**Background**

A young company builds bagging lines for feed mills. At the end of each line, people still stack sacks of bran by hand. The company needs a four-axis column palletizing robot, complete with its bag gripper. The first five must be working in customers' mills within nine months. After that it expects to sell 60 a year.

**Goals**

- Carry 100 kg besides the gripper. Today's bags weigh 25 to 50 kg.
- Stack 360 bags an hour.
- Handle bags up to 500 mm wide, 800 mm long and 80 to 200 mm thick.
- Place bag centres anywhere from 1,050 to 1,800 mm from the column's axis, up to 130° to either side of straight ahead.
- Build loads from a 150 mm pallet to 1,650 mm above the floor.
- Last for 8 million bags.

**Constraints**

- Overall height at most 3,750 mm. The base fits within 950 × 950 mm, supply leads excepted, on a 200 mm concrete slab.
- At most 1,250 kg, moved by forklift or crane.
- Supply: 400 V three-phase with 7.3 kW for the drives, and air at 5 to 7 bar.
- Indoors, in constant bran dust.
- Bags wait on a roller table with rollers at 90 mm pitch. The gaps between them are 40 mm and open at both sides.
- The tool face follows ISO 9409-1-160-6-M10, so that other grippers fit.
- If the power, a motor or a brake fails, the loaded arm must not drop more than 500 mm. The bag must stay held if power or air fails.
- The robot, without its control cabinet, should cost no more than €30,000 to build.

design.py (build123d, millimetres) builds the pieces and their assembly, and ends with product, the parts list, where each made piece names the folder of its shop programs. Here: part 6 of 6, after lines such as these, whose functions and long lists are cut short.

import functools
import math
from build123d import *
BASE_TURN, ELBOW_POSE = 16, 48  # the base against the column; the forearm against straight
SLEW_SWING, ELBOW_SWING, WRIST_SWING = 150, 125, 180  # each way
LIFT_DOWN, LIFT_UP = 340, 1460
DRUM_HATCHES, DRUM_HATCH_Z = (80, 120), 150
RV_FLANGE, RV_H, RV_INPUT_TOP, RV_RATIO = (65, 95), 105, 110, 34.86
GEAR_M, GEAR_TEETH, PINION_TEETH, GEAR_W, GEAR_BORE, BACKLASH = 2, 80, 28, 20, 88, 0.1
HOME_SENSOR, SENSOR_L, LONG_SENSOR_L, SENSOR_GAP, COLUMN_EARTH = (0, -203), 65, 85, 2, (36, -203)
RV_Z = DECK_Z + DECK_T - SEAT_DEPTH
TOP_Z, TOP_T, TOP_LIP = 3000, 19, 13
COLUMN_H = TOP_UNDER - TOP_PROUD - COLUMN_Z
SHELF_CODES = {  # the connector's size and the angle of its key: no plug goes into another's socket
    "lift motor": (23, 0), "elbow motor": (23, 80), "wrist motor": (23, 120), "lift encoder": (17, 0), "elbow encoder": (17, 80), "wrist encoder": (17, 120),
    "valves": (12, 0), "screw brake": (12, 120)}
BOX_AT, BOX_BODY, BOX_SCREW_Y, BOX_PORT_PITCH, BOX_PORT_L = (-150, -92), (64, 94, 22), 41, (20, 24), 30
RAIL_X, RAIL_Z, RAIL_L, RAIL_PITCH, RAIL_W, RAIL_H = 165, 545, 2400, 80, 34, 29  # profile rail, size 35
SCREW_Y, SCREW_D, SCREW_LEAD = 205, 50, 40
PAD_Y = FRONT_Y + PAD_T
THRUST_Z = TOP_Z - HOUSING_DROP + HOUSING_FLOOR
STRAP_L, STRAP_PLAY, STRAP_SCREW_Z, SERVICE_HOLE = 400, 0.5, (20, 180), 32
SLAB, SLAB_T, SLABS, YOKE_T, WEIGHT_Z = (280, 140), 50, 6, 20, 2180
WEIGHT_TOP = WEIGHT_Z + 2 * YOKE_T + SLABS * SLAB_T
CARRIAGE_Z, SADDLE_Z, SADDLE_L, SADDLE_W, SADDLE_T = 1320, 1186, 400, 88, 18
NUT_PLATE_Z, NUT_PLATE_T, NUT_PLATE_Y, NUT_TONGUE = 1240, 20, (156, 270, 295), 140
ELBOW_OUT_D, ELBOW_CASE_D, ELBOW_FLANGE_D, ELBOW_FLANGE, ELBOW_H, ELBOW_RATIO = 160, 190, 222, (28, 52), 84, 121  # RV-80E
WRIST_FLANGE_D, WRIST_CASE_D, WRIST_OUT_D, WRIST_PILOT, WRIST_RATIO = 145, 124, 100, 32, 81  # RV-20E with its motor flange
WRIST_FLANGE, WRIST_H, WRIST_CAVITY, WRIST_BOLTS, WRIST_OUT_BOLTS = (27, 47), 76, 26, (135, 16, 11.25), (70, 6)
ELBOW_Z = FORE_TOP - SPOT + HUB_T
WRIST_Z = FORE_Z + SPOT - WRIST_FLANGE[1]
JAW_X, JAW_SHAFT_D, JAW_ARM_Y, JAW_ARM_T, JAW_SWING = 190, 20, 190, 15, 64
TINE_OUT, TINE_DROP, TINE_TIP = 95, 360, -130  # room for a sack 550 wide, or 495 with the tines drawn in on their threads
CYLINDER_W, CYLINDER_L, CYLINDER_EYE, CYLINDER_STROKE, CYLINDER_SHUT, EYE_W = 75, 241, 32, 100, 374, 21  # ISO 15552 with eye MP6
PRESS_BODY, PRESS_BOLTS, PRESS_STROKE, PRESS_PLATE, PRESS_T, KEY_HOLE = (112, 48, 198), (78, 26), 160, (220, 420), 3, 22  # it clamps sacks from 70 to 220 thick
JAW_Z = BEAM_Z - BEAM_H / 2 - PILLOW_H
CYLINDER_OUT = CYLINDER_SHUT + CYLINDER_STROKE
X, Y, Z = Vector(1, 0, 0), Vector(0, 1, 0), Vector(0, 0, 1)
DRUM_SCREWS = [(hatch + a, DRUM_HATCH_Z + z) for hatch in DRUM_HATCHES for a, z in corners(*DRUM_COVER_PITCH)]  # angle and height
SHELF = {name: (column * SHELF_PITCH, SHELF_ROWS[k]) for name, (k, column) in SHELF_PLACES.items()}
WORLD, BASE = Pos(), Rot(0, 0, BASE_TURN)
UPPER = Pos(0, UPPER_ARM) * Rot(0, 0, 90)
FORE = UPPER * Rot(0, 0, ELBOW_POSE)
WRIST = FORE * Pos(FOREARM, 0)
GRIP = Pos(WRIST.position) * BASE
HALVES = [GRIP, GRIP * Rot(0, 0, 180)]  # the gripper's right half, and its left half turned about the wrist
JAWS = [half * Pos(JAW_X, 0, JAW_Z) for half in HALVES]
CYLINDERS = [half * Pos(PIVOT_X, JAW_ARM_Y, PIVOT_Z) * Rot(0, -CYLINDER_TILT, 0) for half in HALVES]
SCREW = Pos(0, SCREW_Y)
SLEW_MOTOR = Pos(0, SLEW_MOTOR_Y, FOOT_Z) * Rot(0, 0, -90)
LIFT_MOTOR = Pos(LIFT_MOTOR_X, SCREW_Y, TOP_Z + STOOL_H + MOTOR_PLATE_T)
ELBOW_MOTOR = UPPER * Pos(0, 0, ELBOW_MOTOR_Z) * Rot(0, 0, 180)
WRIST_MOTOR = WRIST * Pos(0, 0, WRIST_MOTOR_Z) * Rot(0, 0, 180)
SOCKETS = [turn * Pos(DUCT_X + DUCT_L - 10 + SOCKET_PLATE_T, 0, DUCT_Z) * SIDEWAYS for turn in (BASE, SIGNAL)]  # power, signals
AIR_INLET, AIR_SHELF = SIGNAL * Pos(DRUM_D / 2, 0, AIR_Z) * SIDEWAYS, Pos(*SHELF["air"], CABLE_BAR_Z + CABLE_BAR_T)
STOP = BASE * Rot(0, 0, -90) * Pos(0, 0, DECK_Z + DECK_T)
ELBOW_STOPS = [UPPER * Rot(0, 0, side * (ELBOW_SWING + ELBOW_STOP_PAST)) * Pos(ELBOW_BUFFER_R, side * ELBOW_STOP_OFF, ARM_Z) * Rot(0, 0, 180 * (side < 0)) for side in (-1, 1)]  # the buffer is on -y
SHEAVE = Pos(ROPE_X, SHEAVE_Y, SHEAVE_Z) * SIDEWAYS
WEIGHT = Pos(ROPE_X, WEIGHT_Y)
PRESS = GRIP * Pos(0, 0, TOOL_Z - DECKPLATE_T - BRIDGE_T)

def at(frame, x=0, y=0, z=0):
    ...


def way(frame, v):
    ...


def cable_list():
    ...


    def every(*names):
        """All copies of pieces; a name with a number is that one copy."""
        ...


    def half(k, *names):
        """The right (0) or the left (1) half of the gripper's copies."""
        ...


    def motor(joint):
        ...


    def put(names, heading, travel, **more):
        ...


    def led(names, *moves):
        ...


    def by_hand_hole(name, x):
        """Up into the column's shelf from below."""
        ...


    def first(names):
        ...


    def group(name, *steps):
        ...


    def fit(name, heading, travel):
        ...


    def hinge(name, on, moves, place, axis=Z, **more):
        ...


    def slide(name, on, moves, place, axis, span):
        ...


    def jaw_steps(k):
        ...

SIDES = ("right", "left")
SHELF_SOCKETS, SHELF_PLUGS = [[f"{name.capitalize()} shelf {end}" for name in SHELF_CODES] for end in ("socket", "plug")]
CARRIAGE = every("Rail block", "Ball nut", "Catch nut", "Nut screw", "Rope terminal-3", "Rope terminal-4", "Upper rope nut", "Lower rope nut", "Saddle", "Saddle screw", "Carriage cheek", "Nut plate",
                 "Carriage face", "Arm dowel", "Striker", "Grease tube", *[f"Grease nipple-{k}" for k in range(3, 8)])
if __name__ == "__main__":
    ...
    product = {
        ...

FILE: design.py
        "joints": [
            hinge("slew", "base", "column", (0, 0, RV_Z + RV_H / 2), range=[BASE_TURN - SLEW_SWING, BASE_TURN + SLEW_SWING]),
            slide("lift", "column", "carriage", (0, PAD_Y + RAIL_H, CARRIAGE_Z), Z, [-LIFT_DOWN, LIFT_UP]),
            hinge("elbow", "carriage", "forearm", at(UPPER, z=ELBOW_Z + ELBOW_H / 2), range=[-ELBOW_SWING - ELBOW_POSE, ELBOW_SWING - ELBOW_POSE]),
            hinge("wrist", "forearm", "gripper", at(WRIST, z=WRIST_Z + WRIST_FLANGE[0]), range=[-WRIST_SWING, WRIST_SWING]),
            hinge("centre gear", "column", "centre gear", (0, 0, RV_Z + RV_INPUT_TOP)),
            hinge("slew rotor", "column", "slew rotor", at(SLEW_MOTOR)),
            hinge("lift screw", "column", "lift screw", at(SCREW, z=THRUST_Z)),
            hinge("lift rotor", "column", "lift rotor", at(LIFT_MOTOR)),
            hinge("elbow rotor", "carriage", "elbow rotor", at(ELBOW_MOTOR)),
            hinge("wrist rotor", "forearm", "wrist rotor", at(WRIST_MOTOR)),
            hinge("sheave", "column", "sheave", at(SHEAVE), X),
            slide("counterweight", "column", "counterweight", at(WEIGHT, z=WEIGHT_Z), Z, [-LIFT_UP, LIFT_DOWN]),
            *[joint for k, side in enumerate(SIDES) for joint in (
                hinge(f"{side} jaw", "gripper", f"{side} jaw", at(JAWS[k]), way(JAWS[k], -Y), range=[0, JAW_SWING]),
                hinge(f"{side} cylinder", "gripper", f"{side} cylinder", at(CYLINDERS[k]), way(JAWS[k], -Y)),
                slide(f"{side} piston", f"{side} cylinder", f"{side} piston", at(CYLINDERS[k], CYLINDER_EYE + CYLINDER_L), way(CYLINDERS[k], -X), [0, CYLINDER_STROKE]))],
            slide("press", "gripper", "press", at(PRESS, z=-PRESS_BODY[2]), -Z, [0, PRESS_STROKE]),
        ],
        "loops": [{"between": [f"{side} piston", f"{side} jaw"], "at": list(at(CYLINDERS[k], CYLINDER_OUT)), "axis": list(way(JAWS[k], Y))} for k, side in enumerate(SIDES)],
        "couples": [
            {"follows": "centre gear", "drive": "slew", "ratio": -RV_RATIO, "between": ["Slew reducer input-1", "Slew reducer carrier-1"], "unit": True},
            {"follows": "slew rotor", "drive": "centre gear", "ratio": -GEAR_TEETH / PINION_TEETH, "between": ["Slew pinion-1", "Centre gear-1"]},
            {"follows": "lift screw", "drive": "lift", "ratio": -360 / SCREW_LEAD, "between": ["Ball screw-1", "Ball nut-1"], "unit": True},
            {"follows": "lift rotor", "drive": "lift screw", "between": ["Motor pulley-1", "Screw pulley-1"], "belt": "Lift belt-1"},
            {"follows": "counterweight", "drive": "lift", "ratio": -1, "cable": True},
            {"follows": "elbow rotor", "drive": "elbow", "ratio": ELBOW_RATIO, "between": ["Elbow input gear-1", "Elbow reducer output-1"], "unit": True},
            {"follows": "wrist rotor", "drive": "wrist", "ratio": WRIST_RATIO, "between": ["Wrist input gear-1", "Wrist reducer output-1"], "unit": True},
        ],
        "drives": [
            {"joint": "slew", "by": ["Slew stator-1", "Slew rotor-1"], "rated": 1190, "peak": 3500, "speed": 90, "brake": True},  # 15 N m x 99.6 x 0.8
            {"joint": "lift", "by": ["Lift stator-1", "Lift rotor-1"], "rated": 4100, "peak": 10000, "speed": 667, "brake": True},  # 15 N m x 2 on a 40 lead x 0.87
            {"joint": "elbow", "by": ["Elbow stator-1", "Elbow rotor-1"], "rated": 690, "peak": 1960, "speed": 148, "brake": True},  # 7.16 N m x 121 x 0.8; the peak is the reducer's
            {"joint": "wrist", "by": ["Wrist stator-1", "Wrist rotor-1"], "rated": 82, "peak": 245, "speed": 222},  # 1.27 N m x 81 x 0.8
            *[{"joint": f"{side} jaw", "by": half(k, "Jaw cylinder", "Jaw piston"), "rated": 151, "peak": 211, "speed": 160} for k, side in enumerate(SIDES)],  # shut: bore 63 at 5 and 7 bar on an arm of 97 (58 when open)
            {"joint": "press", "by": ["Press cylinder-1", "Press slide-1"], "rated": 400, "peak": 560, "speed": 200},  # bore 32 at 5 and 7 bar
        ],
        # A shut jaw holds 345 N m, 194 by its cylinder's lock and 151 by the air at 5 bar; the payload asks 240 N m of it in the slew's hardest stop.
        # Gripper and payload make 50 kg m under the wrist's bearings: 250 N m at the slew's full speed and 450 in its hardest stop, of 882 allowed (1764 for a moment).
        "tools": [{"on": "Tool flange-1", "at": list(at(GRIP, z=JAW_Z - TINE_DROP + 110)), "payload_kg": 100}],
        # The cabinet stands apart, with isolator, breakers, filter, four servo drivers, braking resistor, PLC, fused 24 V supply, safety relay, speed monitor and air regulator.
        # Power socket: two modules of 3 x 40 A (slew, lift) and two of 8 x 16 A (elbow, wrist, four brakes), earth on its frame.
        # Signal socket: two screened modules of 2 x 4 poles (encoders) and two of 12 poles (switches, valve island); its coding pins differ from the power socket's.
        # The air, 5 to 7 bar, has a union of its own.
        # 400 V three-phase, 7.3 kW: slew driver 8 A (24 A peak) and lift driver 10 A (30 A peak), each on an 11 mm cable of 4 x 2.5 mm2; elbow driver 4.5 A (14 A peak) on a 10 mm cable
        #   of 4 x 1.5 mm2; each of these has a pair for its brake. Wrist driver 1.6 A (5 A peak) on an 8 mm cable of 4 x 0.75 mm2.
        # 5 V, 0.2 A from each driver: its encoder, on a shielded 7 mm cable of its own.
        # 24 V, 6 A: three motor brakes and the screw's brake (0.9 A each, the last on a 5 mm cable); home switch, two limits each for slew, lift and elbow, and the screw's encoder
        #   (4 and 5 mm cables to the switch box, an 8 mm cable of 12 cores on to the cabinet); the valve island (7 mm cable: four solenoid outputs, two reed switches and the pressure switch).
        # Each brake is fed through its driver's brake output in series with a contact of the safety relay: it lifts only while that motor holds torque, and falls at servo-off, alarm or stop.
        #   The lift's driver works both of the lift's brakes; the screw's holds 25 N m against the 15 of arm and payload, with belt or motor off.
        # The speed monitor compares the screw's encoder with the lift motor's. A broken, stripped or jumping belt or a loose pulley sets them apart, and at 5 mm of lift it trips.
        # The stop buttons on cabinet and fence, the six limit switches and the speed monitor open the safety relay: the drivers stop, their torque is cut
        #   and the brakes fall; the cylinders' locks and the bistable valves keep the jaws shut, and the non-return valve on each cylinder holds its air if the supply or a hose fails.
        # Earth: 6 mm2 to a screw on the base and, through the socket, to one on the turntable; the screens have their own; each arm is earthed by its motor's core, through masked faces.
        # The leads twist over 1007 between their grips, 150 degrees a metre, and are laid with 3 mm of slack. They are tied to the base's ribs and the tube's stays; the ties are left off
        "cables": cable_list(),
        "order": [
            group("base frame", first("Base plate"), put("Drum", Z, 50), put("Base rib", Z, 400), put("Deck", Z, 160), put("Slew stop", Z, 130), put("Drum rim", Z, 30), put("Fork pocket", Z, 30),
                  *[put(f"{name}-{k + 1}", way(socket, Z), 40) for k, socket in enumerate(SOCKETS) for name in ("Cable duct", "Socket plate")]),
            group("cable tube", first("Cable tube"), put("Tube seal", -Z, 10)),
            group("slew gearing", first("Slew reducer carrier, Slew reducer case, Slew reducer input"), fit("cable tube", -Z, 180), put("Centre gear", Z, 70), put("Gear screw", Z, 35),
                  put("Slew seal", Z, 80), put("Gear ring", Z, 80), put("Turntable", Z, 40), put("Case screw", -Z, 95), put("Shaft seal", Z, 30), put("Stop lug", Z, 150), put("Stop screw", Z, 45),
                  put("Foot dowel", Z, 25), put("Grease nipple-1, Relief plug-1", Z, 15)),
            group("pedestal", {"put": ["@base frame"]}, *[led(f"Stop buffer-{k + 1}", way(STOP, (-20, side * 10, 0)), Z * 130) for k, side in enumerate((-1, 1))], fit("slew gearing", Z, 150),
                  put("Deck screw", -Z, 50), put("Drain plug-1, Deck grip", -Z, 20), put("Air union-1", way(AIR_INLET, Z), 30),
                  *[step for k, socket in enumerate(SOCKETS) for step in (put(f"Base socket-{k + 1}", way(socket, Z), 25), put(half(k, "Socket screw"), way(socket, Z), 15))]),
            {"put": ["@pedestal"]}, put("Anchor", Z, 110), put("Anchor washer", Z, 100), put("Anchor nut", Z, 100),

            group("slew motor", first(motor("Slew")), put("Slew pinion", -Z, 50), put("Pinion screw", Y, 15)),
            fit("slew motor", Z, 70), put("Slew motor screw", Z, 30),
            group("column", first("Column foot"), put("Column shell", Z, 30), put("Top bar", Z, 40), put("Lug rib, Cable bar, Tube stay", Y, 300), put("Twist tube", Y, 200), put("Column front", Y, 30),
                  put("Rail pad, Support pad, Top ledge, Buffer bar", Y, 20), put("Gusset", Z, 20), put("Lifting lug", X, 20)),
            fit("column", Z, 300), put("Foot screw", Z, 45), put("Home switch, Slew limit switch", Z, 45), put("Earth lug-2", Z, 25), put("Column earth screw", Z, 25), put("Slew power plug, Slew encoder plug", -Y, 20),
            put("Zero pointer", -Y, 10), put("Pointer screw", -Y, 12), put("Lead grommet", Y, 15), put("Lead grip", Z, 20),
            *[by_hand_hole(name, BOX_AT[0]) for name in ("Switch box", "Box screw")], *[by_hand_hole(socket, SHELF[name][0]) for socket, name in zip(SHELF_SOCKETS, SHELF_CODES)],
            put(every(*SHELF_PLUGS, "Air union-2"), Z, 30),
            put("Lift rail", Y, 20), put("Rail screw", Y, 40), put("Rail block-1, Rail block-3", Z, 1980), put("Rail block-2, Rail block-4", Z, 1700),
            put("Grease nipple-3, Grease nipple-4", -X, 10), put("Grease nipple-5, Grease nipple-6", X, 10),
            group("tray", first("Drip tray"), put("Tray nut", -Y, 10)), led(["@tray"], Z * 15, Y * 160), put("Tray screw", Y, 15), put("Buffer riser", Z, 20), put("Lift buffer-1, Lift buffer-2", Z, 20),
            group("carriage", first("Nut plate"), put("Carriage cheek-1", -X, 20), put("Carriage cheek-2", X, 20), put("Saddle-1", -X, 20), put("Saddle-2", X, 20), put("Carriage face", Y, 20),
                  put("Striker-1, Striker-3", -Z, 20), put("Striker-2, Striker-4", Z, 20)),
            group("lift", {"put": ["@carriage"]}, put("Arm dowel", Y, 20), put("Ball screw, Ball nut, Catch nut", -Z, 2120), put("Nut screw", -Z, 50), put("Grease tube", X, 10), put("Grease nipple-7", X, 10)),
            fit("lift", Y, 150), put("Saddle screw", Y, 200),
            put("Tail support", -Z, 140), put("Support screw", Y, 60), put("Tail bearing inner, Tail bearing outer", -Z, 125), put("Tail circlip", -Z, 110), put("Support dowel", Y, 60),
            put("Screw brake, Screw brake hub", -Z, 110), put("Brake screw", -Z, 65), put("Hub washer", -Z, 85), put("Hub nut", -Z, 85),
            put("Screw encoder, Screw encoder shaft", -Z, 60), put("Encoder screw", -Z, 80), put("Encoder set screw", Y, 15), put("Limit switch", Y, 25),
            group("upper yoke", first("Weight yoke-2"), put("Guide bush-3, Guide bush-4", -Z, 25)),
            group("counterweight", first("Weight yoke-1"), put("Guide bush-1, Guide bush-2", Z, 25), *[put([slab], Z, 20) for slab in every("Weight slab")], fit("upper yoke", Z, 20),
                  put("Tie rod", Z, 400), put("Lower tie nut", -Z, 30), put("Upper tie nut", Z, 30)),
            put("Guide rod", Z, COLUMN_H + 40), fit("counterweight", Z, TOP_Z - WEIGHT_Z + 40), put("Weight rope nut, Upper rope nut", Z, 20),
            put("Top dowel", Z, 30), put("Top plate", Z, 100), put("Top screw, Guide screw", Z, 45), put("Lift buffer-3, Lift buffer-4", -Z, 20), put("Cable gland", Z, 20),
            put("Thrust housing", Z, 130), *[put(f"Thrust bearing inner-{k}, Thrust bearing outer-{k}", Z, 120) for k in (1, 2)], put("Locknut", Z, 80), put("Thrust cap", Z, 80),
            put("Housing screw", Z, 40), put("Screw pulley", Z, 45), put("Screw pulley screw", -X, 50),
            put("Stool bar", Z, 20), put("Motor plate", Z, 20), put("Stool washer", Z, 10), put("Stool screw", Z, 105),
            group("lift motor", first(motor("Lift") + every("Motor label")), put("Motor pulley", -Z, 45), put("Motor pulley screw", -X, 25), put("Pulley cap", -Z, 10), put("Lift draw screw", -Z, 25)),
            fit("lift motor", Z, 80), put("Lift motor screw", Z, 30), {"put": ["Lift belt-1"], "in_place": "threaded"},
            put("Belt guard", Z, 80), put("Guard screw", Z, 15),
            put("Stool cover", -X, 20), put("Stool cover screw", -X, 15),
            group("sheave stand", first("Sheave foot"), put("Sheave cheek", Z, 20)), fit("sheave stand", Z, 40), put("Stand screw", Z, 30),
            put("Rope terminal-1, Rope terminal-2", Z, TOP_Z - WEIGHT_TOP + 40), put("Rope terminal-3, Rope terminal-4", Z, TOP_Z - NUT_PLATE_Z + 30), led("Lower rope nut", -Z * 170, Y * 250),
            group("sheave", first("Sheave"), put("Sheave bearing inner-1, Sheave bearing outer-1", -X, 20), put("Sheave sleeve", X, 40), put("Sheave bearing inner-2, Sheave bearing outer-2", X, 20)),
            fit("sheave", Vector(0, 1, 1).normalized(), 260), put("Sheave spacer", Z, 140), put("Sheave axle", -X, 80), put("Axle cap", X, 10), put("Axle screw", X, 30),
            put("Sheave hood", Z, 310), put(half(0, "Hood screw"), X, 12), put(half(1, "Hood screw"), -X, 12), put("Lift power plug, Lift encoder plug", X, 15),
            put("Middle shroud-1", Y, 80, aside={name: [0, 0, 850] for name in CARRIAGE}),  # with the carriage run up
            group("strap", first("Shroud strap"), put("Strap nut", -Y, 10)), fit("strap", Z, STRAP_L / 2 + 10), put("Middle shroud-2", Y, 80), put("Strap screw", Y, 12),
            put("Side shroud-1", X, 110), put("Side shroud-2", -X, 110), put("Right shroud screw, Service plug-1", X, 12), put("Left shroud screw, Service plug-2", -X, 12), put("Front shroud screw", Y, 12),
            put("Column grommet", X, 15), put("Chain trough", X, 20), put("Trough screw", X, 12), put("Chain bracket", Y, 20), put("Bracket screw", Y, 20),
            put("Chain end link-1", Y, 110), put("Chain end link-2", X, 80), put("Chain anchor screw", -Y, 12), put("Chain end screw", Y, 12),
            put("Trough cap", X, 30), put("Trough cap screw", X, 12),
            group("upper arm", first("Arm floor"), put("Arm wall", Z, 20), put("Arm roof", Z, 20), put("Arm root", -Y, 20), put("Elbow stop", -Z, 20)),
            fit("upper arm", Y, 30), put("Arm screw", Y, 35), put("Arm grommet", X, 12), put("Elbow limit switch", -Z, SENSOR_L),
            group("elbow reducer", first("Elbow reducer case, Elbow reducer output"), put("Elbow seal", Z, 30)),
            group("elbow drive", first(motor("Elbow")), put("Elbow seat", -Z, 80), put("Elbow motor screw", Z, 30), put("Elbow input gear", -Z, 95), put("Elbow draw screw", -Z, 70), fit("elbow reducer", -Z, 75)),
            fit("elbow drive", -Z, 240), put("Elbow case screw", -Z, 85), put("Grease nipple-2", Y, 10), put("Elbow power plug, Elbow encoder plug", -Y, 15), put("Arm lid", Z, 60), put("Arm lid screw", Z, 12), put("Elbow grommet", Z, 10),
            group("forearm", first("Forearm roof"), put("Forearm wall", -Z, 20), put("Forearm floor", -Z, 20), put("Buffer block", Z, 20)),
            group("elbow hub", first("Elbow hub"), put("Hub seal", Z, 10), put("Drain plug-2", -Z, 20)),
            fit("elbow hub", -Z, 20), fit("forearm", -Z, 30), put("Elbow output screw", -Z, 45), put("Forearm grommet", Z, 20),
            *[step for k, stop in enumerate(ELBOW_STOPS) for step in (put(f"Elbow buffer-{k + 1}", way(stop, -Y), 20), put(half(k, "Buffer screw"), way(stop, Y), 40))],
            put("Cable clamp-1", Z, 25), put("Clamp screw-1, Clamp screw-2", Z, 15),
            group("wrist drive", first(motor("Wrist")), put("Wrist input gear", -Z, 30), put("Wrist draw screw", -Z, 40), put("Wrist reducer case, Wrist reducer output", -Z, 60), put("Wrist motor screw", Z, 20)),
            fit("wrist drive", -Z, 150), put("Wrist case screw", -Z, 35), led("Wrist power plug, Wrist encoder plug", way(FORE, -X) * 90, -Z * 200), put("Forearm lid, Wrist lid", -Z, 20), put("Forearm lid screw", -Z, 12),
            put("Wrist grommet", -Z, 10), put("Tool flange", -Z, 20), put("Flange screw", -Z, 30), put("Tool dowel", -Z, 15), put("Centring ring", -Z, 15),
            group("press", first("Press cylinder, Press slide"), put("Press bridge", Z, 20), put("Press cylinder screw", Z, 20)),
            group("gripper", first("Gripper plate"), put("Valve island", Z, 20), put("Valve screw", Z, 30), put("Valve plug", way(GRIP, Y), 12), put("Cable clamp-2", Z, 25),
                  put("Clamp screw-3, Clamp screw-4", Z, 15), put("Gripper beam", -Z, 20), *[put(half(k, "Beam cap"), way(side, X), 15) for k, side in enumerate(HALVES)],
                  put("Coil tray", Z, 20), put("Plate washer", Z, 10), put("Beam screw", Z, 95),
                  put("Beam washer", -Z, 20), put("Beam nut", -Z, 15), fit("press", -Z, 20), put("Bridge screw", -Z, 20), *jaw_steps(0), *jaw_steps(1),
                  led("Press plate", -Z * 10, way(GRIP, Y) * 560), put("Press plate screw", -Z, 15)),
            fit("gripper", -Z, 30), put("Tool washer", -Z, 240), put("Tool screw", -Z, 270),
            put("Cover pillar", -Y, 15), put("Motor cover", -Y, 100), put("Cover screw", -Y, 15), put("Rating plate, Warning plate", -Y, 10),
            *[put(f"Drum cover-{k + 1}", way(BASE * Rot(0, 0, a), X), 15) for k, a in enumerate(DRUM_HATCHES)],
            *[put(f"Drum cover screw-{k + 1}", way(BASE * Rot(0, 0, a), X), 12) for k, (a, _) in enumerate(DRUM_SCREWS)],
            *[put(name, way(socket, Z), 20) for k, socket in enumerate(SOCKETS) for name in (f"Earth lug-{2 * k + 1}", f"Base earth screw-{k + 1}", f"Base plug-{k + 1}")],
        ],
        "show": [
            {"move": {"press": 110}, "seconds": 0.7},
            {"move": {"lift": 300}, "seconds": 0.7},
            {"move": {"lift": 950, "slew": 95, "elbow": 40, "wrist": -90}, "seconds": 1.8},
            {"move": {"lift": 550}, "seconds": 0.9},
            {"move": {"right jaw": JAW_SWING, "left jaw": JAW_SWING, "press": 0}, "seconds": 0.7},
            {"move": {"lift": 800}, "seconds": 0.6},
            {"move": {"lift": 250, "slew": 0, "elbow": 0, "wrist": 0}, "seconds": 1.6},
            {"move": {"lift": 0}, "seconds": 0.6},
            {"move": {"right jaw": 0, "left jaw": 0}, "seconds": 0.6},
        ],
        "carries": [{"on": every("Tine"), "newtons": 1000}],
        "stands": False,
        "mounted": every("Base plate", "Anchor"),  # in a concrete slab of 200
        "spec": {"grams": 950000, "volts": 400, "watts": 7300, "mates": [["Tool flange-1", "PCD 160"]]},
    }
